Subject: Reception robot for our visitor halls

Hello,

We run the front desks of town halls, clinics and exhibition centres. We need a wheeled reception robot with a touch screen that greets visitors, answers questions and leads them to the right door. It has two arms that swing and a head that turns and nods, and it carries nothing. We would take 150 a year and aim at 5,500 euros each, with tooling spread over three years.

It must use our 27 inch touch display, upright (open frame, 6 kg, glass 379 x 644 mm, VESA 100 mount). All of the glass should lie between 0.5 and 1.35 m above the floor, within reach from a wheelchair. With its arms down the robot should fit a 600 mm square. It must stay under 1.8 m tall and 60 kg, so that two people can load it into a van.

Our floors are indoors, some of smooth tile, with ramps of 1 in 12, bevelled sills of 8 mm and open stairs. It should lead at 0.6 m/s or more and stop by itself before a stair, forwards or backwards. Tilted by 10 degrees, it must not fall. An arm pulled at the hand must give way below 20 N. Staff must be able to stop every movement at once; the robot then holds on a ramp, yet can be rolled away by hand.

We need six hours' work on a charge at an average of 100 W, and a full battery after the 13 hours we are closed. It uses our 24 V, 5 A docks: two contacts with 5 mm of spring travel, one above the other, 33 mm apart and centred 126 mm above the floor, with an infrared beacon between them. Each needs a face of 55 x 3 mm on the robot.

Our technicians repair on site, with hand tools and the robot on its wheels.

The assembler has sheet-metal, welding and machine shops, and regular suppliers for castings, mouldings, extrusions, printed parts, springs, gears and electronics.

# The design

## What the halls ask for

I size drives and brakes at the 60 kg limit. A ramp of 1 in 12 is 4.8 degrees and pulls with 60 x 9.81 x sin 4.8° = 49 N. The harder problem is shape: a 6 kg display has to stand high over a base that fits 600 mm. The glass leans back 12 degrees and runs from 578 to 1,208 mm above the floor.

## Standing firm inside 600 mm

The base is 480 x 520 mm, with two driven wheels in the middle and a swivel castor near each corner. Driven wheels at the rear would save two castors. But with the axle 170 mm back, the front corners would sweep a circle of some 900 mm in turning, against about 620 mm here.

The castors sit as far out as they can swivel inside the skirt. The 24 V, 30 Ah battery lies low and to the rear, against the screen. I estimate the centre of mass at 540 mm high. A rear castor turned inward touches the floor 150 mm from the middle, so the robot tips sideways at about atan(150/540) = 15.5 degrees.

## Wheels that keep their grip

With six wheels on the floor, a fixed axle would lose its grip whenever castors climb a sill. Each drive therefore swings on a bent steel channel, 10 mm up and down. Its spring gives 50 N, which becomes 50 x 168/110 = 76 N at the tyre; with the weight of the 3 kg drive that is 106 N. The ramp needs 49/212 = 0.23 of grip. The pivot lies only 40 mm above the floor, so only 40/110 = 0.36 of the tyre's pull turns into wheel load. Backing up the ramp, this takes 18 N off the wheels, and 49/194 = 0.25 of grip is needed.

The ramp takes 49/2 x 0.075 = 1.8 N m per wheel; the gear motors are rated at 4. They could turn the 150 mm wheels at 600 degrees/s, for 0.79 m/s; the wheel driver caps them at 460, for 0.6, so that the robot stops before a stair. Spring-applied brakes of 0.12 N m act through the 30:1 gearing: 3.6 N m per wheel, 96 N for the two.

## Seeing walls, stairs and dock

A lidar on the head would miss low obstacles, and one on the front would see half the hall. It sits in a 28 mm slot between base and body. Four posts and a cable duct cross the slot and shade about 39 degrees, which leaves 321.

Four drop sensors look out through the same slot, 23 degrees down. From 251 mm high they reach 251/tan 23° = 591 mm. Turned 20 degrees outward, they see the floor 590 mm ahead of the front castors and 570 mm behind the rear ones. From 0.79 m/s I estimate the worst stop, on smooth tile down a slope of 5 degrees, at some 670 mm for a robot of 54 kg, 100 more than they see behind. From the capped 0.6 m/s it is about 400. At the full 60 kg it would still be some 550, so I hold the robot to 54.

## A frame that carries, a skin that hangs

A load-bearing shell would need close moulding tolerances over a metre of height. Instead, a welded frame of 20 x 1.5 mm steel tube carries display, boards, shoulders and neck. The floor plate is 4 mm steel; the deck over the chassis and the plate under the frame are 3 mm aluminium. A steel deck would weigh 2.3 kg more and take the robot to 55.6 kg, past the 54 that I allow. The posts on the deck stand within 41 mm of those below, so 200 N on one bends it with some 8 N m, or 67 MPa over a width of 80 mm, where this aluminium yields at 160 or more.

The torso is one rotomoulded PA6 shell, 4 mm thick. It hangs from the neck, and its hem slides on four pins, so it may come out 8.5 mm long or short without moving screen or shoulder openings.

## Covers at 150 a year

The price aim decides the processes. An injection mould for a shell over a metre tall would be spread over only 450 robots, so the torso is rotomoulded. The base covers are vacuum formed in ABS, front and rear over one tool. Arms, ducts and sensor holders are sintered in PA12 without tools. Only the two head halves are injection moulded, in ABS, as vacuum forming cannot give their bosses, ribs and tongues.

Brackets and plates are laser cut and bent. This asks for constant thickness and open bends. Housings, shafts and spacers are turned, with each housing's bearing seats cut in one chucking.

## Arms that give way

A rigid drive could hurt a visitor or strip its gears, and a current limit alone does not soften a jerk, as 14:1 of gearing multiplies the motor's inertia. So the big shoulder gear is clamped between two friction washers by a disc spring: 2 x 690 N x 0.25 x 14.4 mm = 5 N m, or 12.5 N at the hand, 400 mm out.

The motor's 1.8 N m becomes 1.8 x 70/26 = 4.8 N m at the arm, and I rate it at 3. An arm of 1 kg with its centre 200 mm out needs 9.81 x 0.2 x sin 60° = 1.7 at the top of its swing. With the power cut it would sink, so each motor has a spring-applied brake of 0.25 N m at its rear, which holds 0.25 x 14 = 3.5 at the arm. Lifted all day, the two would add 10 W to the average of 100, and 648 Wh/110 W = 5.9 hours would miss the six. So each is lifted only while its arm moves; at rest it holds the arm, and the motor is off. The clutch does not help against a sideways pull. 50 N at the hand puts 20 N m on bearings 27 mm apart, 740 N each, where a 6001 stands some 2,360 at rest. The hollow 12 mm shaft then sees 20 N m/158 mm³ = 127 MPa. A steel fork meets a post 5 degrees past each end of the range, so a pushed arm cannot wind up its leads.

## A head that turns and nods

Pan has no weight to lift. A 2 kg head with a 100 mm radius of gyration, brought to 60 degrees/s in 0.2 s, needs 0.1 N m; motor and 3:1 belt are rated at 0.8. Two 6805 bearings carry a hollow spindle, and the head's leads pass through it.

For tilt, 2 kg with its centre 80 mm above the axis needs 2 x 9.81 x 0.08 x sin 15° = 0.4 N m. The servo is rated at 0.7 and stalls at 2.

## Power, stop and wiring

When new, the battery gives 720 Wh x 0.9/100 W = 6.5 hours. A stop button on the upper back drops two relays in series, which cuts all six drives and lets the brakes of wheels and arms close. A button beside it lifts the wheel brakes while it is held. At a tenth of the charge the base controller switches off all other loads; the 72 Wh left can lift these brakes, at 8 W, for over eight hours. Six leads rise through a closed duct across the lidar's slot, and unplug behind the rear hatch. Motors, bearings, sensors, computers and display are bought.

## Building and repairing it upright

The chassis is built from the floor plate up, then the frame goes on with shoulders and neck. The torso is lowered over it; display, head and arms follow.

The battery slides out through a rear door. With two screws out, the front base cover lifts 13 mm and slides forward; two more free a tray with the base controller, wheel driver and navigation computer. The hatch opens 210 x 574 mm onto the upper boards. A wheel drops out of its well once the whole robot is lifted some 120 mm; raised that far on one side only, it could fall over.

## Check against the brief

- Footprint: met, about 520 x 521 mm with arms down, and just under 600 square once the base has grown.
- Height: met, 1,583 mm, and 1,606 with the head tipped back.
- Mass: estimated at 53.3 kg, 0.6 of it leads; to be weighed with the changes below, which add to it, against a cap of 54. The larger floor plate must be aluminium: in steel, 0.08 m² more at 31 kg/m² would add 2.5 kg, where 0.7 are left. In aluminium the whole plate would weigh 2.4 kg, 2 less than now.
- Glass height: met, 578 to 1,208 mm.
- Speed: met, 0.6 m/s.
- Ramp: met by calculation for the motors, 1.8 N m per wheel against 4; the grip of 0.25 is to be tested on smooth tile. Sill: to be tested.
- Stairs: to be tested. At 0.6 m/s and 54 kg, the stop of about 400 mm leaves 190 mm forwards and 170 backwards; at 60 kg only some 20 would be left backwards. On the larger base the sensors will see some 505 mm past the rear castors: 570 less 40, as these move out, and 25, as the sensors turn.
- Tilt of 10 degrees: 15.5 by estimate, to be tested. Castors start to lift at about 9 degrees, or at about 39 N pushed at 1.2 m. This is the price of the small base and of the sprung wheels, which take load off the castors. The base must grow to nearly 600 mm square, taking the castors outward, and be tested by pushing. The drop sensors have no room in the hem to follow: they must turn 6 degrees further out, over a cover that slopes down below their view.
- Arm yield: fore and aft 12.5 N plus a few newtons of arm weight, to be tested, as friction varies. Missed sideways and at the end stops, where nothing gives way. A sprung seat on the hub must let the arm tilt and turn at 5 N m.
- Stop and hold: met by calculation for the wheels' brakes, 96 N against 49, if the tyres grip as the ramp needs, and for the arms, 3.5 N m against 1.7. Missed for the head, which has no brake: once tilted, it may tip further. It needs a balancing spring of 2 x 9.81 x 0.08 = 1.6 N m per radian, whose size and seats on yoke and cradle have still to be worked out.
- Rolling by hand: possible while the battery has charge, as the brakes need current to lift; the effort is to be tested. Other loads switch off while a tenth of it is left.
- Six hours: met by calculation with a new battery, 6.5 at 100 W; missed once it has lost over 7% of its capacity. It must be larger, within the 54 kg; how many years it should last is a question for you.
- Recharge: 30 Ah/5 A = 6 hours switched off, about 11 by estimate switched on; to be tested.
- Dock: faces met, 59 x 4 mm for 55 x 3, and heights too, 33 mm apart and centred at 126. Contacts nearly flush with the wall would lie some 8 mm behind the front of the band below, which a flat dock's 5 mm of travel cannot bridge. Both therefore reach 6 mm further forward; as the wall leans, the upper one stands 7.9 mm proud and the lower 6.1. They lie 2.4 mm behind the band and 3.3 behind the rim of the range sensor in it, which leaves 1.7 of the travel; contact is to be tested.
- Repair on its wheels: met for battery, display, computers and both controllers; missed for a wheel, which needs the robot lifted. It must come out sideways, through a removable piece of band and a well open to the edge of a stiffened floor plate. Missed too for castors and wheel motors: the first are screwed on from below, the second go in from above before the deck. A way to change both has still to be found.
- Price: not costed. Parts, assembly and a 450th of the tooling must be added up against the 5,500 euros before release. Formed, rotomoulded and printed covers serve it.

The model that follows doesn't yet have the larger base, the sprung seats of the arms, the head's balancing spring, the wheels' way out sideways, a way to change castors and wheel motors, or the larger battery. All must be made before its release.

design.py (build123d, millimetres) builds the pieces and their assembly, and ends with product, the parts list, where each made piece names the folder of its shop programs. Its other words: bodies: what moves as one, the first standing still; joins: how the copies of a body hold; joints: a tree, each at 0 in the pose drawn; stops: copies that meet at the end of a range; couples: gears, screws, belts and cables; rolls: how it runs on the floor; springs: their two ends; cables: drawn only; order: each copy with the way it comes from, and how far; show: about six seconds of the product at work; along: threaded on before the wire is fixed; yearly: how many are made in a year; spec: the ratings, loads, sizes and flows of such a product; drives: what moves each axis; tools: tool points with their payload. Part 1 of 6:

FILE: design.py
"""Reception robot: wheeled base, 27 inch touch screen, two swinging arms, pan and tilt head."""

import functools
import math
from bisect import bisect
from itertools import accumulate

from build123d import *


SIDES = (1, -1)  # the robot faces -y: its left is +x
X, Y, Z = Vector(1, 0, 0), Vector(0, 1, 0), Vector(0, 0, 1)
CLEAR = {3: 3.4, 4: 4.5, 5: 5.5, 6: 6.6, 8: 9}  # clearance holes
PITCH = {3: 0.5, 4: 0.7, 5: 0.8, 6: 1, 8: 1.25}
PILOT = {2.2: 1.8, 2.9: 2.3}  # holes for thread-forming screws
CLINCH = {4: (5.4, 7.9, 2), 6: (8.7, 11, 4)}  # self-clinching nuts: shank and hole, body, height
CLINCH_STANDOFF = 4.2  # barrel and hole of a self-clinching M3 standoff


def grid(w, h, x=0, y=0):
    """The four corners of a w x h pattern about (x, y)."""
    return [(x + a * w / 2, y + b * h / 2) for a in SIDES for b in SIDES]


def polar(r, angle):
    return (r * math.cos(math.radians(angle)), r * math.sin(math.radians(angle)))


def circle_of(d, count, first=0):
    """Evenly spaced places on a pitch circle."""
    return [polar(d / 2, first + 360 * k / count) for k in range(count)]


def paired(*spots):
    """Each place, and its mirror image on the right side."""
    return [(s * x, y) for s in SIDES for x, y in spots]


def frame(at, z=Z, x=None):
    return Location(Plane(at, x_dir=x, z_dir=z))


# ---- Base covers
BASE_W, BASE_L, BASE_R, SIDE_R, END_R = 480, 520, 88, 2200, 1800  # plan: bowed sides and ends, round corners
FORMED = 3  # wall of the vacuum-formed ABS covers
BAND = [(0, 33, 0), (1.5, 91, 5), (60, 91, 0)]  # rows: inset from the plan, height, radius
COVER = [(7, 82, 0), (13, 194, 5), (19, 194.5, 3), (41, 224, 6), (60, 224, 0)]
BAND_MOUTH = 5.5  # inset of the band's opening: it passes the cover's rim with 1.5 all round
DECK_OPENING = (370, 400, 60)
SONAR_Z, SONAR_WINDOW, SONAR_PITCH, SONAR_D = 175, (64, 27), 26, 16
DOCK_Z, CONTACT_PITCH, CONTACT, RECEIVER_D = 126, 33, (63, 28, 4), 18
CONTACT_SLOT, RECEIVER_HOLE, CUT_R = (65, 5), RECEIVER_D + 0.5, 1.6
CONTACT_HOLES = [(-22, 22), (22, 22)]
SENSOR_BACK = -227  # back of the sensor carriers
RANGER_Z, RANGER_CUT = 62, (27, 11)
SIDE_RANGER_TURN, SIDE_RANGER_CUT, SIDE_RANGER_L, SIDE_RANGER_NOTCH = 14, (23, 29), 12, (40, 30, 5)
SWITCH_Z, SWITCH_TURN, SWITCH_CUT = 135, 68, (22, 28.5)  # cut-out of a 31 x 25 rocker switch in the rear left corner
SWITCH_POLES, SWITCH_TABS, LINK_R, LINK_REACH, LINK_LEAN = 11, 10, 12, 18, 45  # pitch of its poles and of a pole's two tabs; the wire links between the poles
SOCKET_D, SOCKET_SAG = 16.25, 0.65  # GX16 charging socket in the rear right corner
DOOR_Z, DOOR, DOOR_T, DOOR_OPENING, DOOR_PAD = 139, (276, 94, 6), 2, (240, 84, 4), (90, 36, 3)  # battery door in the rear wall
DOOR_TURN, DOOR_HOLES, DOOR_STRIP = 4.15, [(0, 28), (0, -28)], (16, 76, 4)
DOOR_R, DOOR_CROWN = 1720, 0.2  # the door is rolled a little tighter than the cover, and bears at its screwed ends
LUG_TURN, LUG_X, LUG_T = 3, 216, 10  # the band's lugs and the cover's feet lie this far round the bowed sides
REAR_LUG_TURN, REAR_LUG_Y = 3.7, 236
COVER_PIN, COVER_SEAT, COVER_FOOT_HOLE = (6, 20, 3), (12, 12), 8  # diameter, height and tip of the pins; diameter and height of their shoulders
# With two screws out, the cover lifts off its pins and slides forward from under the body; the rear cover stays
SEAM_Y, SEAM, COVER_LIFT = 190, 0.5, 13
SPLICE_Z, SPLICE, SPLICE_RELIEF = 159, (9, 34), 1
SPLICE_TURN, SPLICE_HALF, SPLICE_WAIST, SPLICE_SCREW = 26, 21, 7.5, 14  # degrees round the rear corners

# ---- Chassis
FLOOR_Z, FLOOR_T, FLOOR_INSET = 70, 4, 7.5
FLOOR_TOP = FLOOR_Z + FLOOR_T
DECK_Z, DECK_T, DECK = 217, 3, (384, 416, 68)
DECK_TOP = DECK_Z + DECK_T
POST_D, POST_THREAD = 16, 14
POSTS = paired((100, -188), (82, -76), (128, 104), (128, 186))
CASTORS = paired((175, -170), (168, 196))  # as far out as they can swivel inside the band
CASTOR_D, CASTOR_PLATE, CASTOR_HOLES, CASTOR_TRAIL = 50, 60, 48, 18
BATTERY, BATTERY_Y, BATTERY_Z = (182, 146, 80), 167, 98  # 7 x 6 cells of size 21700; it slides out over the band
PULL_LOOP, PULL_LOOP_Z = (110, 14, 6, 1.5), 68  # length, width, how far it stands off, thickness
BATTERY_PLUG, BATTERY_PLUG_AT = (16, 8, 28), (110, 228, 120)  # XT60, mated; it lies behind the door, beside the pack
BED_T, BED_LIP, STRAP, STRAP_T, STRAP_Y, STRAP_PLAY, PAD_T = 2, 24, (238, 80), 2, 155, 0.5, 12
STRAP_HOLES, BED_LIFT = grid(220, 56, 0, STRAP_Y), BATTERY_Z - BED_T - FLOOR_TOP
FLOOR_WINDOWS = [((160, 130, 12), 150), ((124, 130, 12), -135)]
SHELF_W, SHELF_SPAN, SHELF_H, SHELF_T = 136, 84, 46, 2
SHELF_HOLES = grid(110, 112)
NAV, NAV_Y = (100, 72, 34), -22
NAV_HOLES = grid(116, 48, 0, NAV_Y)
DRIVER, DRIVER_Y = (116, 68, 32), -107
DRIVER_HOLES = grid(130, 40, 0, DRIVER_Y)
BASE_BOARD, BASE_BOARD_Y, BASE_BOARD_T, BOARD_T, BOARD_LIFT = (170, 74), -181, 2, 1.6, 8
BASE_BOARD_HOLES = grid(160, 64)
DRIVE_TRAY_T, DRIVE_TRAY_W, DRIVE_TRAY_STEP, DRIVE_TRAY_END, DRIVE_TRAY_FRONT, DRIVE_TRAY_Y = 2, 144, -66, 22, (178, 104, 6), -191
DRIVE_TRAY_HOLES, DRIVE_TRAY_NOTCH = paired((70, -234)), (22, 35, 6)
KEEPER, KEEPER_LAP, KEEPER_PLAY, KEEPER_HOLES = (70, 20, 9), 6, 0.2, paired((25, 30))
LIDAR_Y, LIDAR_BODY, LIDAR_HOLES, LIDAR_DROP, LIDAR_PLATE = -112, 77, grid(56, 56), 15, 112
LIDAR_POSTS = grid(96, 96)
FLOOR_DUCT, FLOOR_DUCT_D = (0, -234), 16
DUCT_AT, DUCT_D, DUCT_BORE, DUCT_FLANGE, DUCT_HOLES, DUCT_TONGUE = (0, 150), 34, 26, (70, 40, 8), paired((29, 0)), (14, 13)
TIE, DUCT_TIE, HARNESS_D = (4.8, 1.3), 19, 16  # a tie's width and thickness; its loop round a tongue of the duct and the harness
DUCT_TIE_Y, HARNESS_Y = (DUCT_BORE + DUCT_TIE) / 2 - HARNESS_D, DUCT_AT[1] + (DUCT_BORE - HARNESS_D) / 2
POST_TIE_Z, POST_TIE_GAP, TIED_POSTS = 160, 7, [(1, 90), (5, 90), (2, 0)]  # post and side for the leads of each wheel motor, and of the main switch
SLOT_POST_D, SLOT_POSTS = 25, paired((120, -62), (120, 166))

# ---- Wheel drives; sizes along the axle count from the robot's middle
WHEEL_D, WHEEL_W, TRACK = 150, 32, 370
AXLE_Z = WHEEL_D / 2
PIVOT_Y, PIVOT_Z, PIVOT_D, SWING = -110, 40, 10, 5.2  # 5.2 degrees: 10 mm up and down; so low a pivot turns only 0.36 of a tyre's pull into load
ARM_X, ARM_W, ARM_T, ARM_TOP, ARM_END, ARM_EYE, ARM_SKIRT, ARM_RELIEF = 127, 62, 4, 116, 84, 14, 22, 24
GEARBOX_X, MOTOR_END = ARM_X + ARM_W / 2 - ARM_T, 9
MOTOR_WELL, WHEEL_WELL, LEG_SLOT = (6, 34), (221, 84), (10, 40)  # a wheel slides 19 off its hub and drops out of its well
GEARBOX_HOLES, GEARBOX_PILOT, MOTOR_NOTCH = circle_of(42, 4, 45), 32, 55
PIVOT_BLOCK, BLOCK_HOLES, BLOCK_THREAD, BUSH_D = (47, 30, 45), (-15, 15), 13, 16
PIN_D, PIN_HEAD, PIN_GROOVE, PIN_END = 9.96, (15, 3), (9.6, ARM_W + 0.2, 1.1), ARM_W + 4
AXLE_D, KEY, HUB_X, HUB_D, HUB_FLANGE, HUB_PILOT, HUB_END = 12, 4, 161, 26, (58, 172, 180), 29.9, 183
WHEEL_HOLES, WHEEL_WEB, KEY_L = circle_of(44, 4, 45), 5, 16
SPRING_Y, SPRING_D, SPRING_WIRE, SPRING_COILS, SPRING_FREE, SPRING_FIT = 58, 24, 2, 9, 96, 66  # 1.7 N/mm: 106 N on each tyre
GUIDE_D, BUFFER, DROOP_Z, BUMP_Z, CAP = 10, (18, 4), 96.4, 132.5, (28, 5)
GUIDE_SLOT = (30, GUIDE_D + 2)
SPRING_TOP = ARM_TOP + SPRING_FIT

# ---- Hem and torso
HEM_PLAN, HEM_Y = (432, 456, 110), 2
HEM_TOP, HEM_END = 278, 266  # the tray's rim, and the shell's lower edge inside it
HEM = [(0, HEM_TOP, 0), (2, 252, 9), (60, 252, 0)]
BODY_Z, BODY_T, BODY_PLATE = 255, 3, (376, 400, 82)
BODY_TOP = BODY_Z + BODY_T
TAPE, TAPE_GAP, TAPE_Y = (12, 1.6), 4, 74  # the LED tape round the rim; its ends meet on the left side
TAPE_LEAD_Z, HEM_GASKET = 269, (6, 4)
# The shell hangs by its neck, and its openings are cut from there; its hem slides in the tray, so it may come out 0.8 % (8.5) long or short
SHELL_SCREW_X, SHELL_SCREW_Z, SHELL_SINK = 85, 282, 6.8
HEM_PIN, HEM_PIN_Y, SLIDER_W, SLIDER_HOLE = (10, 42, 6), 192, 22, 12  # diameter, height and tip of the pins
HEM_PINS = grid(2 * SHELL_SCREW_X, 2 * HEM_PIN_Y, 0, HEM_Y)
HEM_HOLES = paired((176, HEM_Y))
HEM_POST_HOLE, HEM_DUCT_HOLE, HEM_FIXING_HOLE = SLOT_POST_D + 3, DUCT_D + 4, 4
# The drop sensors hang in the tray's floor and look out through the slot, at the floor 590 before the castors (570 backward) and 70 outside them.
# A stop from 0.6 m/s, with 50 ms of delay, takes 165 on smooth tile, 230 down a slope of 5 degrees, and 400 with both
DROP_AT, DROP_Z, DROP_TURN, DROP_DIP = (50, 188), 251, 20, 23
DROP, DROP_PITCH, DROP_FOOT, DROP_HOLES, DROP_WINDOW = (22, 13, 13), 30, (22, 38, 8), [(-19, 11), (-19, -11)], (30, 42, 4.5, (3, 0))
TORSO_WALL, TORSO_OPENING, HEM_EDGE, TORSO_ROUNDS = 4, (388, 412, 88), 6, (3.5, 2)  # the rounds inside hem and neck
LEAN, GLASS_Y, GLASS_Z, SCREEN_RISE, GLASS, GLASS_R = 12, -215, 575, 325, (379, 644, 3), 5
GLASS_GAP, GASKET = 4, 6  # a black sponge strip fills the gap between glass and shell
NECK_Y, NECK_TOP, NECK_HOLE = 105, 1324, 70
SKIRT, SKIRT_TOP, WAIST = (-220, 224, 210, 210, 104, 104), 295, (174, 1000)  # the skirt as a row below; the back is flat from its top up to the waist


def screen_y(z):
    return GLASS_Y + (z - GLASS_Z) * math.tan(math.radians(LEAN))


def back_y(z):
    return SKIRT[1] + (WAIST[0] - SKIRT[1]) * (z - SKIRT_TOP) / (WAIST[1] - SKIRT_TOP)


TORSO_ROWS = [  # height, front, back, half width in front and behind, corner radius in front and behind, blend
    (HEM_END, *SKIRT, 0),
    (SKIRT_TOP, *SKIRT, 5),
    (440, -189, back_y(440), 206, 203, 96, 96, 44),
    (518, -180, back_y(518), 204, 197, 84, 92, 26),
    (560, screen_y(560), back_y(560), 203, 194, 12, 88, 8),
    (WAIST[1], screen_y(WAIST[1]), WAIST[0], 203, 169, 12, 60, 48),
    (1130, screen_y(1130), 214, 203, 169, 12, 58, 40),
    (1225, screen_y(1225), 214, 203, 169, 12, 58, 7),
    (1235, -62, 214, 182, 169, 20, 58, 5),
    (1248, -54, 214, 172, 169, 28, 58, 7),
    (1280, 42, 213, 166, 168, 44, 58, 8),
    (1293, 50, 202, 142, 148, 54, 58, 11),
    (1299, 54, 166, 66, 66, 52, 52, 12),
    (1313, 61, 149, 44, 44, 41, 41, 6),
    (NECK_TOP, 61, 149, 44, 44, 41, 41, 0)]


def on_rows(k, column, z):
    """Where the straight stretch from row k to the next lies at height z, and its slope in degrees."""
    a, b = TORSO_ROWS[k], TORSO_ROWS[k + 1]
    return a[column] + (b[column] - a[column]) * (z - a[0]) / (b[0] - a[0]), math.degrees(math.atan2(b[column] - a[column], b[0] - a[0]))


SCREEN = Location((0, GLASS_Y, GLASS_Z), (90 - LEAN, 0, 0)) * Pos(0, SCREEN_RISE)  # middle of the glass, z out of it
PANEL, PANEL_BOX, VESA = (372, 638, 26), (240, 380, 45), 100  # VESA 100 x 100, M4
SPEAKER_Z, SPEAKER_BACK, SPEAKER_HOLES = 439, -168, grid(53, 53)
GRILLE = [*[(p, 6) for p in circle_of(49, 10, 18)], *[(p, 3.5) for p in circle_of(32, 10)], ((0, 0), 2)]
MIC_Z, MIC_HOLE, MIC_X = 1275, 5, [35 * (k - 1.5) for k in range(4)]
MICS = Location((0, on_rows(9, 1, MIC_Z)[0], MIC_Z), (90 - on_rows(9, 1, MIC_Z)[1], 0, 0))  # on the chest, z out of it
MIC_BOARD, MIC_BOARD_HOLES, MIC_DUCT = (150, 26), [(-69, -5), (69, -5)], 9
MIC_BOARD_Y = -5
HATCH_Z, HATCH, HATCH_T, HATCH_OPENING = 638, (224, 624, 12), 2, (210, 574, 12)  # every screw and plug of the upper boards lies straight behind it
BACK = Location((0, on_rows(4, 2, HATCH_Z)[0], HATCH_Z), (-90 - on_rows(4, 2, HATCH_Z)[1], 0, 0)) * Rot(0, 0, 180)  # z out of the back, y up
HATCH_HOLES, HATCH_LOBE, NUT_PLATE = paired(*[(97, 200 * (k - 1.5)) for k in range(4)]), (36, 26, 8), (14, 22, 4)
FAN_Y, INLET_Y, FAN, FAN_HOLES, GUARD_WIRE = 212, -200, (80, 25), grid(71.5, 71.5), 1.6
STOP_AT, STOP_HOLE = (0, 214, 1200), 22.5  # 22 mm stop button on the upper back
RELEASE_AT, RELEASE_HOLE = (-70, 214, 1200), 12.2  # held down, this button lifts the brakes, to push the robot
STOP_CLIP_Z, STOP_LEAD = 1070, 4  # a clip in the shell grips the lead of the two buttons

# ---- Body frame
TUBE, TUBE_WALL, TUBE_R, VENT, FOOT = 20, 1.5, 2.5, 3, (40, 264, 5)
FRAME_X, FRAME_FRONT, FRAME_REAR, RAIL_Z = 120, 10, 130, (420, 1010)
FOOT_Y = (SLOT_POSTS[0][1] + SLOT_POSTS[1][1]) / 2
FRAME_FOOT, FRAME_TOP, TOP_T, TOP_PLATE, TOP_Y = BODY_TOP + FOOT[2], 1148, 4, (276, 168, 10), 76
TOP_Z = FRAME_TOP + TOP_T
BRACKET_T, BRACKET_BOLTS, SLEEVE_HOLE = 2, (800, 920), 10.5  # a sleeve through the far wall keeps each bolt from crushing the tube
LEDGE_X, LEDGE = 82, (36, 17)  # the display stands on two ledges while its screws go in
SADDLE, SADDLE_WALL = (44, 16), 2  # room inside a wire saddle
CLIP_W, CLIP_T, CLIP_REACH, FRAME_TIE_Z = 12, 1.5, 17, (600, 810)  # the P-clip round the harness; the ties of the stop lead
TRAY_Z, TRAY, TRAY_HEAD, TRAY_BOLTS = 615, (260, 290, 3), (190, 90, 6), (490, 740)
BOARDS = frame((0, FRAME_FRONT + TUBE / 2 + TRAY[2], TRAY_Z), Y, -X)  # the board tray's rear face, y up
COMPUTER, COMPUTER_AT = (150, 90, 26), (0, 123)  # 48 free for the plugs under it
COMPUTER_HOLES = grid(166, 60, *COMPUTER_AT)
JOINT_BOARD, JOINT_BOARD_AT, JOINT_BOARD_MIDDLE = (200, 84), (20, -12), (-20, 0)
JOINT_BOARD_HOLES = [(x, s * 37) for x in (75, -75, -115) for s in SIDES]
CONVERTER, CONVERTER_AT = (74, 60, 30), (-48, -104)
CONVERTER_HOLES = [(CONVERTER_AT[0] + s * 45, CONVERTER_AT[1]) for s in SIDES]
AMPLIFIER, AMPLIFIER_AT = (54, 44, 18), (56, -104)
AMPLIFIER_HOLES = [(AMPLIFIER_AT[0] + s * 35, AMPLIFIER_AT[1]) for s in SIDES]

# ---- Arms; rows: along the arm, fore to aft, inside to outside, fullness, seam
SHOULDER_Y, SHOULDER_Z, SHOULDER_X, SHOULDER_SKIN, SHOULDER_HOLE = 80, 1192, 216, 176, 48
ARM_POSE, ARM_RANGE = {1: 31, -1: 28}, (-20, 60)
ARM_WALL, ARM_SEAM, INLAY = 3, 11, 1.5
ARM_ROWS = [(-57, -55, 55, -26, 41, (2.8, 3.2), ARM_SEAM), (30, -55, 54, -22, 43, (2.8, 3.2), ARM_SEAM), (110, -50, 48, -12, 44, (2.8, 3), ARM_SEAM),
            (195, -41, 44, -9, 38, (2.5, 2.8), ARM_SEAM), (265, -46, 36, -9, 33, (2.4, 2.6), ARM_SEAM), (325, -60, 22, -9, 32, (2.3, 2.4), ARM_SEAM),
            (400, -72, 12, -9, 32, (2.3, 2.4), ARM_SEAM)]
ARM_ENDS = ((54, 2.4), (42, 2.2))
ARM_LIGHT, ARM_BADGE = ((0, 39), (163, 30)), ((0, 22), (156, 15))  # centres and radii of the blue rim and the grey insert
ARM_SCREWS = [(48, -30), (48, 30), (222, 0), (350, -26)]
ARM_SLANT = 50  # the shells are drawn at this angle, as they lie across the printer's chamber
ARM_HUB_D, ARM_BOSS, ARM_BORE = 40, (-28, -15), 10
ARM_RIB_TURN, ARM_RIB_TOP = 32, 8
ARM_STRIP, ARM_STRIP_AT = (130, 10, 2), 125

# ---- Shoulder drives; sizes along the shaft count from the robot's middle
MODULE, GEAR_TEETH, PINION_TEETH, BACKLASH = 1, 70, 26, 0.12
CENTRES = MODULE * (GEAR_TEETH + PINION_TEETH) / 2
CHEEK_X, CHEEK_T, CHEEK_FOOT, CHEEK_BOLTS = 128, 5, 45, grid(18, 62, 102, 69)
HOUSING_D, HOUSING_END, HOUSING_LIP, HOUSING_FLANGE, HOUSING_PILOT = 36, 87, 23, (53, 122), (34, 133.5)
HOUSING_HOLES, ENCODER_HOLES, ENCODER_T = circle_of(45, 4, 45), circle_of(30, 2, 90), 8
B6001, B6001_AT = (12, 28, 8), (95, 122)
SLEEVE_D, SLEEVE_BORE, SLEEVE_COLLAR, SLEEVE_NOSE = 16, 12.2, 23.5, 3  # the sleeve between the two inner rings
SHAFT_END, SHAFT_BORE, SHAFT_THREAD, SHAFT_JOURNAL, SHAFT_FLANGE, SHAFT_PILOT = 77, 6.1, (16, 134, 144), (16.95, 146), (38, 155.5, 162), (14, 168)
FLANGE_HOLES, DOWEL, DOWEL_AT, SHAFT_FLATS = circle_of(26, 4, 45), (4, 12), (13, 0), 13
GEAR_X, GEAR_T, GEAR_BORE, LINING, PRESSURE_T = 146.5, 8, 17, (38, 17.2, 1), 2
DISC, DISC_FIT = (31.5, 16.3, 0.8), 1.05  # DIN 2093 C, 1.85 high when free: 690 N, and 630 N after 0.2 of wear
PRESSURE_X = GEAR_X - LINING[2] - PRESSURE_T
PINION_X, PINION_HUB, PINION_END, PINION_SCREW, PINION_BORE = 134, (18, 145), 155, 139.5, 8
ARM_STOP_R, ARM_STOP_WAY, ARM_STOP_D = 44, 45, 12
FORK_T, FORK_TIP, FORK_SPREAD = 4, 5, 61  # its horns meet the stop post 5 degrees past each end of the range
ARM_STOP_AT, FORK_END = polar(ARM_STOP_R, -ARM_STOP_WAY), SHAFT_FLANGE[2] + FORK_T  # ahead of the shaft and above it
STEPPER_HOLES, STEPPER_PILOT, ARM_BRAKE = circle_of(35, 4, 45), 25, (40, 32)  # diameter and length of the brake behind the motor

# ---- Neck drives
PAN_RANGE, TILT_RANGE, TILT_Z = 45, 15, 1372
NECK_Z, NECK_T, NECK_PLATE = 1222, 4, (156, 104, 8, -16)
NECK_FACE = NECK_Z + NECK_T
NECK_POSTS = grid(94, 88, -20)
PAN_D, PAN_LIP, PAN_FLANGE, PAN_END, PAN_HOLES = 46, 35, (66, 1232), 1286, circle_of(56, 4, 45)
SEAT_TOP, SEAT_D, SEAT_PILOT, SEAT_HOLES = NECK_TOP - TORSO_WALL, 76, 50, circle_of(57, 4, 45)
SEAT_FEET, SEAT_FOOT = circle_of(90, 2, 90), (20, 6)
B6805, B6805_AT = (25, 37, 7), (1226, 1274)
SPINDLE_END, SPINDLE_BORE, SPINDLE_NECK, SPINDLE_FLANGE, YOKE_HOLES = 1194, 18.25, 27, (44, 1322, 1328), circle_of(35, 4, 45)
BELT_PITCH, BELT_TEETH, BELT_W, PAN_TEETH, PAN_CENTRES = 3, 85, 9, (20, 60), 64.66  # HTD 3M, 255 long
PULLEY_Z, PULLEY_HUB, PULLEY_FACE, PULLEY_RIM, SPINDLE_HUB, PAN_MOTOR_L = 1216, 7.5, 10.3, 1.2, 42, 40
BELT_Z = PULLEY_Z - PULLEY_HUB - PULLEY_RIM - PULLEY_FACE / 2
FLAG_T, FLAG_R, FLAG_W, FLAG_HOLES, VANE_R, VANE_TURN = 2, 57, 6, circle_of(32.6, 2, 45), 45, 55
HOME_AT, HOME_PITCH = (41, -FLAG_W / 2), 22
HOME_HOLES = [(HOME_AT[0], HOME_AT[1] + s * HOME_PITCH / 2) for s in SIDES]
DOG, DOG_Z, PAN_ENCODER = (3.5, 2.5), PULLEY_Z - PULLEY_HUB / 2, (30, 14)  # the set screw's dog point enters a hole in the spindle
NEMA_HOLES = grid(31, 31)  # NEMA 17: 31 mm square, M3, 22 mm pilot
YOKE_W, YOKE_D, YOKE_T, YOKE_TOP = 56, 40, 4, 1418
SERVO, SERVO_AXIS, SERVO_HOLES, HORN_FACE, HORN_HOLES = (40.4, 20), 10.1, grid(49.5, 10, 10.1), 17, circle_of(14, 4, 45)
CRADLE_T, CRADLE_R, CRADLE_BACK, CRADLE_WEB, CRADLE_HOLES = 3, 4, 95, (33, 137), grid(32, 80, 0, 85)  # from the tilt axis
CRADLE_SIDES = (YOKE_W / 2 + HORN_FACE + CRADLE_T, -YOKE_W / 2 - 2 - CRADLE_T)  # outer faces: on the horn, and beside the yoke
TILT_STOP_R, TILT_STOP_WAY, TILT_STOP = 58, 162, 18  # the stop meets 3 degrees past the range, before the shell meets the neck
TILT_STOP_AT = polar(TILT_STOP_R, TILT_STOP_WAY)

# ---- Head; one row at each end, with the section of its widest belt
HEAD_WALL, HEAD_SPLIT, VISOR_T, VISOR_BACK, DRAFT = 3.5, 78, 2, 52, 1
HEAD_ROWS = [(z, -102, 102, -25, 242, (2.6, 2.25), HEAD_SPLIT) for z in (1324, 1553)]
HEAD_ENDS = ((150, 2.45), (72, 3.1))
VISOR_EDGE = [(0, 1530), (67, 1527), (116, 1514), (116, 1385), (66, 1353), (32, 1339), (0, 1335)]  # right half, from the front
VISOR_LEDGE, NECK_OPENING = 8, (96, 41, 169)  # width, front, back
EAR_AT, EAR_R, EAR_GAP = (142, 1441), (29, 45, 60), (-60, 24)  # the rings are open toward the rear, between these angles
EAR_LAMP_X = [x + s * BOARD_T for x, s in zip(CRADLE_SIDES, SIDES)]
HEAD_SCREW_Y, HEAD_SCREW_Z, HEAD_SCREW_HOLE, HEAD_SCREW_SINK, TONGUE = 90, (1520, 1373), 2.6, 4.5, (4.8, 6, 17)
POD_ROWS = [(-14, 97, 1539.5, 1582.5, 14), (50, 97, 1530, 1579, 15), (100, 90, 1525, 1568, 15), (142, 76, 1520, 1554, 14)]  # y, width, bottom, top, radius
POD_WINDOW, POD_SCREWS, POD_LEAD, POD_LEAD_D = (92, 38, 12), [(22, 58), (-22, 58)], 34, 14
CAMERA_Z, LENS_X, LENS_D, CAMERA_HOLES = 1561, 22, 14, [(37, 0), (-37, 0)]

# Plugs on the boards, in each board's coordinates
BASE_PLUGS = {"battery": (-63, 28), "drivers": (-45, 28), "joints": (-32, 28), "body": (-18, 28), "navigation": (-6, 28), "pack": (6, 28),
              "contacts": (22, 28), "socket": (40, 28), "stop": (59, 30), "bus": (78, 14), "serial": (78, -8), "lidar": (64, -31), "sonar": (46, -31),
              "dock": (34, -31), "ranger": (23, -31), "side": (12, -31), "drops": (-2, -31), "brake 1": (-53, -30.5), "brake 2": (-64, -30.5)}
JOINT_PLUGS = {"power": (-58, -34), "motor power": (-40, -34), "converter": (-22, -34), "bus": (0, -36), "hem": (16, -36), "fan": (28, -36),
               "arm 1": (40, -36), "arm 2": (48, -36), "ear 1": (56, -36), "ear 2": (64, -36), "servo": (-70, -10),
               "left motor": (-56, 36), "pan motor": (-30, 36), "right motor": (-4, 36), "pan encoder": (14, 36), "home": (28, 36),
               "left encoder": (42, 36), "right encoder": (56, 36)}
LEAD_PLUG = (6, 5, 14)  # in-line plug and socket, mated; either half passes the arm's hub and the neck
SIX_WAY_PLUG = (10, 8, 24)
MIC_PLUG, MIC_PORT = (0, -8), 0.5


# ---------------------------------------------------------------- Features and bodies that many pieces share

UP = (Align.CENTER, Align.CENTER, Align.MIN)
CUT = Mode.SUBTRACT


def rod(at, axis, d, length, mode=Mode.ADD):
    """A cylinder from at along axis."""
    with Locations(frame(at, axis)):
        Cylinder(d / 2, length, align=UP, mode=mode)


def block(xs, ys, zs, mode=Mode.ADD):
    """A box between two x, two y and two z."""
    with Locations((sum(xs) / 2, sum(ys) / 2, sum(zs) / 2)):
        return Box(*(abs(b - a) for a, b in (xs, ys, zs)), mode=mode)


def holes(spots, d, mode=CUT):
    """Round holes in the sketch."""
    with Locations(*spots):
        Circle(d / 2, mode=mode)


def blind_thread(at, axis, d, depth):
    """A tapped hole, with the core hole that runs on below it."""
    core = d - PITCH[d]
    rod(at, axis, d, depth, CUT)
    rod(at, axis, core, depth + 2 * PITCH[d], CUT)
    with Locations(frame(Vector(at) + Vector(axis) * (depth + 2 * PITCH[d]), axis)):
        Cone(core / 2, 0, 0.3 * core, align=UP, mode=CUT)


def turned(*points, mode=Mode.ADD):
    """Revolves the outline (diameter, z) about z."""
    with BuildSketch(Plane.XZ) as outline:
        Polygon(*[(d / 2, z) for d, z in points], align=None)
    revolve(outline.sketch, Axis.Z, mode=mode)


def folded(plane, points, t, width, r=None):
    """A strip of sheet whose middle line runs through points, bent at an inside radius of r, or of t."""
    with BuildSketch(plane) as strip:
        with BuildLine():
            FilletPolyline(*points, radius=(r or t) + t / 2)
        trace(line_width=t)
    extrude(strip.sketch, width / 2, both=True, dir=plane.z_dir)


def prism(sketch, plane, start, end):
    """The sketch, laid on plane and drawn out from start to end."""
    return Solid.extrude(plane.offset(start) * sketch.face(), plane.z_dir * (end - start))


def rounded(w, h, r, at=(0, 0)):
    with BuildSketch() as shape:
        with Locations(at):
            RectangleRounded(w, h, r)
    return shape.sketch


def hull(*circles):
    """Two circles (x, y, radius) and the tangents between them."""
    (ax, ay, ra), (bx, by, rb) = circles
    way, spread = math.degrees(math.atan2(by - ay, bx - ax)), math.degrees(math.acos((ra - rb) / math.hypot(bx - ax, by - ay)))
    a, b = ([Vector(x, y) + Vector(*polar(r, way + t)) for t in (spread, far, -spread)] for x, y, r, far in ((ax, ay, ra, 180), (bx, by, rb, 0)))
    with BuildSketch() as shape:
        with BuildLine():
            ThreePointArc(*a)
            Line(a[2], b[2])
            ThreePointArc(*b[::-1])
            Line(b[0], a[0])
        make_face()
    return shape.sketch


def arc_slot(r, middle, half, width):
    """A slot along the circle r, from middle - half to middle + half degrees."""
    ends = [Vector(*polar(1, middle + s * half)) for s in SIDES]
    with BuildSketch() as shape:
        with BuildLine():
            for s, end in zip(SIDES, ends):
                ThreePointArc(*[polar(r + s * width / 2, middle + k * half) for k in (-1, 0, 1)])
                ThreePointArc(end * (r + width / 2), end * r + Z.cross(end) * (s * width / 2), end * (r - width / 2))
        make_face()
    return shape.sketch


@functools.cache
def base_plan(inset=0):
    with BuildSketch() as plan:
        Rectangle(2 * BASE_W, 2 * BASE_L)
        for s in SIDES:
            with Locations(Location((s * (BASE_W / 2 - SIDE_R), 0), 90)):
                Circle(SIDE_R - inset, mode=Mode.INTERSECT)
            with Locations((0, s * (BASE_L / 2 - END_R))):
                Circle(END_R - inset, mode=Mode.INTERSECT)
        fillet(plan.vertices(), BASE_R - inset)
    return plan.sketch


def hem_plan(inset=0):
    return rounded(HEM_PLAN[0] - 2 * inset, HEM_PLAN[1] - 2 * inset, HEM_PLAN[2] - inset)


def wall_inset(rows, z):
    """How far the first stretch of a cover's rows lies inside the plan at height z, and its draft in degrees."""
    (i0, z0, _), (i1, z1, _) = rows[:2]
    return i0 + (i1 - i0) * (z - z0) / (z1 - z0), math.degrees(math.atan2(i1 - i0, z1 - z0))


def tub(plan, rows, wall=0, beyond=0):
    """The solid whose skin follows rows (inset, height, radius) round plan, from the rim to the flat.
    wall: so far inside that skin; beyond: so far past the rim."""
    up = math.copysign(1, rows[-1][1] - rows[0][1])
    points = [Vector(i, z) for i, z, _ in rows]
    ways = [(b - a).normalized() for a, b in zip(points, points[1:])]
    inward = [Vector(w.Y, -w.X) * up for w in ways]
    start = points[0] + inward[0] * wall
    start += ways[0] * ((rows[0][1] - up * beyond - start.Y) / ways[0].Y)
    corners = [p + (a + b) * (wall / (1 + a.dot(b))) for p, a, b in zip(points[1:], inward, inward[1:])]
    radii = [r[2] + wall * up * math.copysign(1, a.cross(b).Z) for r, a, b in zip(rows[1:], ways, ways[1:])]
    end = points[-1] + inward[-1] * wall
    edge = plan().edges()[0]
    out = (edge % 0.5).cross(Z)
    out *= math.copysign(1, out.dot(edge @ 0.5))
    with BuildPart() as solid:
        with BuildSketch(Plane(edge @ 0.5, x_dir=-out, z_dir=Z.cross(out))) as wall_section:
            Polygon(start, *corners, end, (end.X, start.Y), align=None)
            for corner, radius in zip(corners, radii):
                fillet(wall_section.vertices().sort_by_distance(corner)[0], radius)
        sweep(path=plan().face().outer_wire())
        add(prism(plan(end.X - 0.01), Plane.XY, start.Y, end.Y))
    return solid.part


def section(x, y0, y1, z0, z1, n, mid, side, lean, taper):
    """Half an outline across X at x, above (side 1) or below mid: y0 to y1 wide there, z0 to z1 high. n: 2 an ellipse, 3 full; (above, below).
    For draft it leans along X and narrows, by these slopes."""
    y, half, high, power = (y0 + y1) / 2, (y1 - y0) / 2, abs((z1, z0)[side < 0] - mid), n[side < 0]
    turns = [k * math.pi / 400 for k in range(401)]
    rise = [high * abs(math.sin(t)) ** (2 / power) if 0 < k < 400 else 0 for k, t in enumerate(turns)]
    fine = [Vector(x - lean * h, y + (half - taper * h) * math.copysign(abs(math.cos(t)) ** (2 / power), math.cos(t)), mid + side * h) for t, h in zip(turns, rise)]
    run = [0, *accumulate((b - a).length for a, b in zip(fine, fine[1:]))]
    spots = [(bisect(run, s := run[-1] * k / 12) - 1, s) for k in range(1, 12)]
    points = [fine[0], *(fine[i] + (fine[i + 1] - fine[i]) * ((s - run[i]) / (run[i + 1] - run[i])) for i, s in spots), fine[-1]]
    ways = [Vector(-lean * way, -taper, side * way).normalized() * (run[-1] / 12) for way in (1, -1)]
    return Wire([Edge.make_spline(points, ways, parameters=list(range(13)), scale=False), Edge.make_line((x, y0, mid), (x, y1, mid))])


def domed(s, depth, full):
    """Rows that close the end s with a dome of that depth; full: 2 an ellipse, 3 a flatter crown."""
    x, y0, y1, z0, z1, n, mid = s
    y = (y0 + y1) / 2
    return [(x + depth * (1 - (1 - f ** full) ** (1 / full)), y + (y0 - y) * f, y + (y1 - y) * f, mid + (z0 - mid) * f, mid + (z1 - mid) * f, n, mid)
            for f in (0.12, 0.2, 0.3, 0.4, 0.5, 0.6, 0.7, 0.8, 0.87, 0.93, 0.97, 0.99, 1)]


def even(rows, count):
    """Rows at even steps, on curves that pass through the given ones and never overshoot them."""
    flat = [(*r[:5], *r[5], r[6]) for r in rows]
    steps = [math.hypot(b[0] - a[0], max(abs(v - u) for u, v in zip(a[1:5], b[1:5]))) for a, b in zip(flat, flat[1:])]
    rates = [[(v - u) / h for u, v in zip(a, b)] for a, b, h in zip(flat, flat[1:], steps)]
    slopes = [rates[0], *([2 * p * q / (p + q) if p * q > 0 else 0 for p, q in zip(a, b)] for a, b in zip(rates, rates[1:])), rates[-1]]
    out = []
    for i in range(count):
        s, k = i * sum(steps) / (count - 1), 0
        while k < len(steps) - 1 and s > steps[k]:
            s, k = s - steps[k], k + 1
        t, h = s / steps[k], steps[k]
        r = [(1 + 2 * t) * (1 - t) ** 2 * a + t * (1 - t) ** 2 * h * p + t * t * (3 - 2 * t) * b + t * t * (t - 1) * h * q
             for a, b, p, q in zip(flat[k], flat[k + 1], slopes[k], slopes[k + 1])]
        out.append((*r[:5], (r[5], r[6]), r[7]))
    return out


def body(rows, wall, start, end, side, at, draft=0, count=26):
    """The upper (side 1) or lower half of a smooth solid along X through rows (x, y0, y1, z0, z1, n, mid), closed by the domes start and end (depth, fullness).
    With wall: the room inside, which reaches 1 past the parting."""
    slope, middle = math.tan(math.radians(draft)), (rows[0][0] + rows[-1][0]) / 2
    if wall:
        near = [(rows[max(k - 1, 0)], rows[min(k + 1, len(rows) - 1)]) for k in range(len(rows))]
        rows = [(r[0], *(r[i] + wall * math.hypot(1, (b[i] - a[i]) / (b[0] - a[0])) * (1 if i % 2 else -1) for i in range(1, 5)), *r[5:]) for r, (a, b) in zip(rows, near)]
    first, last = (rows[0][0] + wall, *rows[0][1:]), (rows[-1][0] - wall, *rows[-1][1:])
    rows = even([*domed(first, start[0] - wall, start[1]), *rows[1:-1], *domed(last, wall - end[0], end[1])[::-1]], count)
    return Solid.make_loft([at * section(*r[:6], r[6] - side * bool(wall), side, slope * (r[0] - middle) / (rows[-1][0] - middle), slope) for r in rows])


def torso_points(row):
    """The left half of a torso section as (point, outward normal in plan): five round each corner."""
    z, front, back, w_front, w_back, r_front, r_back = row
    a, b = Vector(w_front - r_front, front + r_front, z), Vector(w_back - r_back, back - r_back, z)
    flank = math.atan2(a.X - b.X, b.Y - a.Y) + math.asin((r_front - r_back) / (b - a).length)
    turns = [(a, r_front, -math.pi / 2, flank), (b, r_back, flank, math.pi / 2)]
    return [(c + (n := Vector(math.cos(t), math.sin(t), 0)) * r, n) for c, r, t0, t1 in turns for t in (t0 + (t1 - t0) * k / 4 for k in range(5))]


def torso_wire(row, rate, wall):
    """The section through row, moved in by wall square to the skin; rate is how the row changes along the skin."""
    here, on = torso_points(row), torso_points([a + b * 1e-3 for a, b in zip(row, rate)])
    points = [p - (n * (q - p).Z - Vector(0, 0, (q - p).dot(n))).normalized() * wall for (p, n), (q, _) in zip(here, on)]
    ways = [Vector(-n.Y, n.X, 0) for _, n in here]
    points += [Vector(-p.X, p.Y, p.Z) for p in points[::-1]]
    ways += [Vector(w.X, -w.Y, 0) for w in ways[::-1]]
    edges = []
    for k in (0, 5, 10, 15):
        pace = (points[k + 1] - points[k]).length * 1.006
        edges += [Edge.make_spline(points[k:k + 5], [ways[k] * pace, ways[k + 4] * pace], parameters=list(range(5)), scale=False), Edge.make_line(points[k + 4], points[(k + 5) % 20])]
    return Wire(edges)


@functools.cache
def torso(wall=0.0, beyond=0.0):
    """The torso through TORSO_ROWS: straight between the rows, blended round each. wall: so far inside the skin; beyond: so far over hem and neck."""
    rows, blends = [list(r[:7]) for r in TORSO_ROWS], [r[7] for r in TORSO_ROWS]
    rows[0][0], rows[-1][0] = rows[0][0] - beyond, rows[-1][0] + beyond
    rates = [[(v - u) / math.hypot(b[0] - a[0], max(abs(b[i] - a[i]) for i in (1, 2, 3, 4))) for u, v in zip(a, b)] for a, b in zip(rows, rows[1:])]
    last = torso_wire(rows[0], rates[0], wall)
    faces = [Face(last)]
    for row, blend, before, after in zip(rows[1:-1], blends[1:-1], rates, rates[1:]):
        bend = [torso_wire([v - p * blend * (1 - t) ** 2 + q * blend * t * t for v, p, q in zip(row, before, after)],
                           [p * (1 - t) + q * t for p, q in zip(before, after)], wall) for t in (0, 0.25, 0.5, 0.75, 1)]
        faces += [*Shell.make_loft([last, bend[0]], ruled=True).faces(), *Shell.make_loft(bend).faces()]
        last = bend[-1]
    top = torso_wire(rows[-1], rates[-1], wall)
    return Solid(Shell([*faces, *Shell.make_loft([last, top], ruled=True).faces(), Face(top)])).fix()


@functools.cache
def head(side, wall=0.0):
    """The rear (1) or front (-1) half of the head."""
    return body(HEAD_ROWS, wall, *HEAD_ENDS, side, Plane((0, 0, 0), Z, Y), DRAFT)


@functools.cache
def arm(side, wall=0.0):
    """The outer (1) or inner (-1) half of the left arm: x along it from the shoulder, y aft, z outward."""
    return body(ARM_ROWS, wall, *ARM_ENDS, side, Plane.XY)


def gear_outline(teeth):
    """Involute spur gear, 20 degrees, with a tooth on +x."""
    pitch = MODULE * teeth / 2
    base, root, tip = pitch * math.cos(math.radians(20)), pitch - 1.25 * MODULE, pitch + MODULE

    def half(r):
        involute = lambda a: math.tan(a) - a
        return math.degrees((math.pi * MODULE / 2 - BACKLASH) / (2 * pitch) + involute(math.radians(20)) - involute(math.acos(min(base / r, 1))))

    edges = []
    for k in range(teeth):
        turn = 360 * k / teeth
        rise, fall = ([polar(r, turn + s * half(r)) for r in (root, pitch, tip)] for s in (-1, 1))
        edges += [Edge.make_three_point_arc(*rise), Edge.make_line(rise[2], fall[2]), Edge.make_three_point_arc(*fall[::-1]),
                  Edge.make_line(fall[0], polar(root, turn + 360 / teeth - half(root)))]
    return Face(Wire(edges))


def base_corner():
    """The centre of the plan's rear left corner."""
    return max((e.arc_center for e in base_plan().edges() if e.radius < 2 * BASE_R), key=lambda c: c.X + c.Y)


def on_wall(rows, z, centre, radius, turn):
    """A place on a base cover's wall, turn degrees round the arc about centre: z out of the wall, y up."""
    inset, draft = wall_inset(rows, z)
    return Location(centre, (0, 0, turn + 90)) * Location((0, inset - radius, z), (90 - draft, 0, 0))


def on_front(rows, z):
    return on_wall(rows, z, (0, END_R - BASE_L / 2, 0), END_R, -90)


def on_back(z, turn=0):
    return on_wall(COVER, z, (0, BASE_L / 2 - END_R, 0), END_R, 90 + turn)


def about_corner(side, turn):
    """On the axis of the rear left (1) or right corner; x points turn degrees from the side toward the back."""
    return Location((side * base_corner().X, base_corner().Y, 0), (0, 0, 90 + side * (turn - 90)))


def on_corner(rows, z, turn=0):
    return on_wall(rows, z, (0, 0, 0), BASE_R, turn)


SIDE_RANGER = about_corner(1, SIDE_RANGER_TURN) * on_corner(BAND, RANGER_Z)
SWITCH, SOCKET = (about_corner(s, SWITCH_TURN) * on_corner(COVER, SWITCH_Z) for s in SIDES)
SPLICES = [about_corner(s, SPLICE_TURN) for s in SIDES]
COVER_SCREWS = [splice * on_corner(COVER, SPLICE_Z, s * SPLICE_SCREW) for splice, s in zip(SPLICES, SIDES)]
DOOR_AT = on_back(DOOR_Z) * Pos(0, 0, DOOR_CROWN)
DOOR_SIDES = [on_back(DOOR_Z, -s * DOOR_TURN) for s in SIDES]
DROPS = [Location((s * DROP_AT[0], HEM_Y + end * DROP_AT[1], BODY_TOP), (0, 0, end * (90 - s * DROP_TURN))) for s in SIDES for end in SIDES]  # x the way each looks
DROP_EYE = Location((0, 0, DROP_Z - BODY_TOP), (0, 90 + DROP_DIP, 90))
HEM_FIXINGS = [*[tuple((drop * Pos(spot)).position)[:2] for drop in DROPS for spot in DROP_HOLES], *[(x, DUCT_AT[1] + y) for x, y in DUCT_HOLES]]
LUGS = [Rot(0, 0, half) * Location((BASE_W / 2 - SIDE_R, 0, 0), (0, 0, s * LUG_TURN)) * Pos(SIDE_R - BASE_W / 2, 0, 0) for half in (0, 180) for s in SIDES]
LUG_HOLES = [tuple((p * Pos(LUG_X, 0)).position)[:2] for p in LUGS]
REAR_LUGS = [Location((0, BASE_L / 2 - END_R, 0), (0, 0, -s * REAR_LUG_TURN)) * Pos(0, END_R - BASE_L / 2) for s in SIDES]
REAR_LUG_HOLES = [tuple((p * Pos(0, REAR_LUG_Y)).position)[:2] for p in REAR_LUGS]
FRONT = Plane.XZ  # seen from the front; its z is the robot's -y
FLANK = Plane.YZ  # seen from the left; its z is the robot's x


# ---------------------------------------------------------------- Base covers and what sits in them

def cover_skin(side):
    """What lies before (-1) or behind (1) the cover's seam."""
    add(tub(base_plan, COVER))
    add(tub(base_plan, COVER, FORMED, 1), mode=CUT)
    add(prism(rounded(*DECK_OPENING), Plane.XY, DECK_Z, DECK_Z + 10), mode=CUT)
    block((-BASE_W, BASE_W), (SEAM_Y + side * SEAM / 2, -side * BASE_L), (0, BODY_Z), CUT)


def make_base_cover():
    with BuildPart() as cover:
        cover_skin(-1)
        with BuildSketch(FRONT.offset(-SENSOR_BACK)):
            with Locations((0, SONAR_Z)):
                RectangleRounded(*SONAR_WINDOW, 2)
            with Locations(*[(0, DOCK_Z + s * CONTACT_PITCH / 2) for s in SIDES]):
                RectangleRounded(*CONTACT_SLOT, 2)
            holes([(0, DOCK_Z)], RECEIVER_HOLE, Mode.ADD)
        extrude(amount=40, mode=CUT)
    return cover.part


def make_rear_cover():
    with BuildPart() as cover:
        cover_skin(1)
        add(prism(rounded(*DOOR_OPENING, (0, BATTERY_Z + BATTERY[2] / 2)), FRONT, -BASE_L / 2, SENSOR_BACK), mode=CUT)
        chamfer(max((wire for face in cover.faces() for wire in face.inner_wires()), key=lambda wire: wire.bounding_box().max.Y).edges(), 0.4)  # deburred: hands reach in here
        add(prism(rounded(*SWITCH_CUT, CUT_R), Plane(SWITCH), -8, 2), mode=CUT)
        with Locations(SOCKET):
            Cylinder(SOCKET_D / 2, 12, mode=CUT)
        with Locations(*COVER_SCREWS, *[side * Pos(spot) for side in DOOR_SIDES for spot in DOOR_HOLES]):
            Cylinder(CLEAR[5] / 2, 12, mode=CUT)
    return cover.part


def make_cover_splice():
    """About a corner's axis. One end is bonded in the cover, the other takes a screw through the rear cover"""
    (t, high), wall = SPLICE, Plane(on_corner(COVER, SPLICE_Z))
    with BuildPart() as splice:
        for half, deep, mode in ((SPLICE_HALF, t, Mode.ADD), (SPLICE_WAIST, SPLICE_RELIEF, CUT)):
            with BuildSketch(Rot(0, 0, -half) * frame(wall.origin, -wall.x_dir, wall.z_dir)):
                with Locations((-FORMED - deep / 2, 0)):
                    Rectangle(deep, high)
            revolve(axis=Axis.Z, revolution_arc=2 * half, mode=mode)
        with Locations(*[on_corner(COVER, SPLICE_Z, s * SPLICE_SCREW) for s in SIDES]):
            Cylinder(2.5, 30, mode=CUT)
    return splice.part


def make_battery_door():  # its pad holds the battery against the bed's lip
    with BuildPart() as door:
        with BuildSketch(Plane.XZ):
            with Locations((0, -DOOR_R)):
                Circle(DOOR_R + DOOR_T)
                Circle(DOOR_R, mode=CUT)
        extrude(amount=DOOR[1], both=True)
        add(prism(rounded(*DOOR), Plane.XY, -10, 10), mode=Mode.INTERSECT)
        with Locations(*[DOOR_AT.inverse() * side * Pos(spot) for side in DOOR_SIDES for spot in DOOR_HOLES]):
            Cylinder(CLEAR[5] / 2, 12, mode=CUT)
    return door.part


def make_door_strip():  # bonded inside the cover, takes the door's screws
    with BuildPart() as strip:
        with BuildSketch():
            RectangleRounded(*DOOR_STRIP[:2], 3)
            holes(DOOR_HOLES, 4)
        extrude(amount=DOOR_STRIP[2])
    return strip.part


def make_base_band():
    with BuildPart() as band:
        add(tub(base_plan, BAND))
        add(tub(base_plan, BAND, FORMED, 1), mode=CUT)
        add(prism(base_plan(BAND_MOUTH), Plane.XY, COVER[0][1], BAND[-1][1] + 1), mode=CUT)
        add(prism(rounded(*RANGER_CUT, CUT_R), Plane(on_front(BAND, RANGER_Z)), -8, 2), mode=CUT)
        add(prism(rounded(*SIDE_RANGER_CUT, CUT_R), Plane(SIDE_RANGER), -8, 2), mode=CUT)
    return band.part


def make_cover_lug():  # bonded inside the rear cover, stands on the floor plate
    with BuildPart() as lug:
        block((-20, 20), (REAR_LUG_Y - 7, BASE_L / 2), (FLOOR_TOP, FLOOR_TOP + 20))
        add(tub(base_plan, COVER, FORMED, 10), mode=Mode.INTERSECT)
        rod((0, REAR_LUG_Y, FLOOR_TOP), Z, 5, 20, CUT)
    return lug.part

def led_in(at, axis, d, length, lead):
    """A hole for a pin, with a funnel at its mouth."""
    rod(at, axis, d, length, CUT)
    with Locations(frame(at, axis)):
        Cone(d / 2 + lead, d / 2, lead, align=UP, mode=CUT)


def make_cover_foot():  # bonded inside the cover, sits on a pin
    seat = FLOOR_TOP + COVER_SEAT[1]
    with BuildPart() as foot:
        block((LUG_X - 8, BASE_W / 2), (-15, 15), (seat, seat + 8))
        block((LUG_X + 7, BASE_W / 2), (-15, 15), (seat, seat + 30))
        add(tub(base_plan, COVER, FORMED), mode=Mode.INTERSECT)
        led_in((LUG_X, 0, seat), Z, COVER_FOOT_HOLE, 8, 0.5)
    return foot.part


PIN_THREAD = 8


def pin_outline(d, high, tip, shoulder=None):
    """A pin with a pointed tip; shoulder is (diameter, height)."""
    foot = shoulder[0] if shoulder else d
    return [(foot - 1, 0), (foot, 0.5), *([shoulder, (d, shoulder[1])] if shoulder else []), (d, high - tip), (d - tip, high)]


def guide_pin(*sizes):
    outline = pin_outline(*sizes)
    with BuildPart() as pin:
        turned((0, 0), *outline, (0, outline[-1][1]))
        blind_thread((0, 0, 0), Z, 4, PIN_THREAD)
    return pin.part


def make_cover_pin():  # it is the nut of a band screw too
    return guide_pin(*COVER_PIN, COVER_SEAT)


def make_band_lug():  # bonded inside the band, lies under the floor plate
    with BuildPart() as lug:
        block((LUG_X - 7, BASE_W / 2), (-15, 15), (FLOOR_Z - LUG_T, FLOOR_Z))
        block((LUG_X + 12, BASE_W / 2), (-15, 15), (FLOOR_Z - 30, FLOOR_Z))
        add(tub(base_plan, BAND, FORMED), mode=Mode.INTERSECT)
        rod((LUG_X, 0, FLOOR_Z), -Z, CLEAR[4] + 0.5, LUG_T, CUT)
    return lug.part


SONAR_BACK = SENSOR_BACK - 6


def make_sonar_window():
    w, h = SONAR_WINDOW
    with BuildPart() as window:
        block((-w / 2 - 8, w / 2 + 8), (-BASE_L / 2, SONAR_BACK), (SONAR_Z - h / 2 - 6, SONAR_Z + h / 2))  # flange
        add(tub(base_plan, COVER, FORMED), mode=Mode.INTERSECT)
        add(prism(rounded(w - 0.6, h - 0.6, 2, (0, SONAR_Z)), FRONT, -SONAR_BACK, BASE_L / 2).intersect(tub(base_plan, COVER)))
        for s in SIDES:
            rod((s * SONAR_PITCH / 2, SONAR_BACK, SONAR_Z), -Y, SONAR_D + 0.6, 30, CUT)
            rod((s * SONAR_PITCH, SONAR_BACK, SONAR_Z), -Y, PILOT[2.9], 9.5, CUT)
    return window.part


def make_dock_block():  # carries the two charging contacts and the docking receiver
    half = (CONTACT_PITCH - CONTACT[2]) / 2
    with BuildPart() as carrier:
        block((-36, 36), (-BASE_L / 2, SENSOR_BACK), (DOCK_Z - half, DOCK_Z + half))
        add(tub(base_plan, COVER, FORMED), mode=Mode.INTERSECT)
        rod((0, SENSOR_BACK, DOCK_Z), -Y, RECEIVER_D + 0.3, 30, CUT)
        for x, y in CONTACT_HOLES:
            rod((x, CONTACT_Y + y, DOCK_Z - half), Z, 4, 2 * half, CUT)
    return carrier.part


CONTACT_Y = wall_inset(COVER, DOCK_Z)[0] - BASE_L / 2 - 7  # 2.4 behind the band's front, within the dock's 5 of travel


def make_charging_contact():
    w, deep, t = CONTACT
    with BuildPart() as contact:
        with BuildSketch():
            with Locations((0, deep / 2)):
                RectangleRounded(w, deep, 2)
            holes(CONTACT_HOLES, CLEAR[3])
        extrude(amount=t / 2, both=True)
    return contact.part
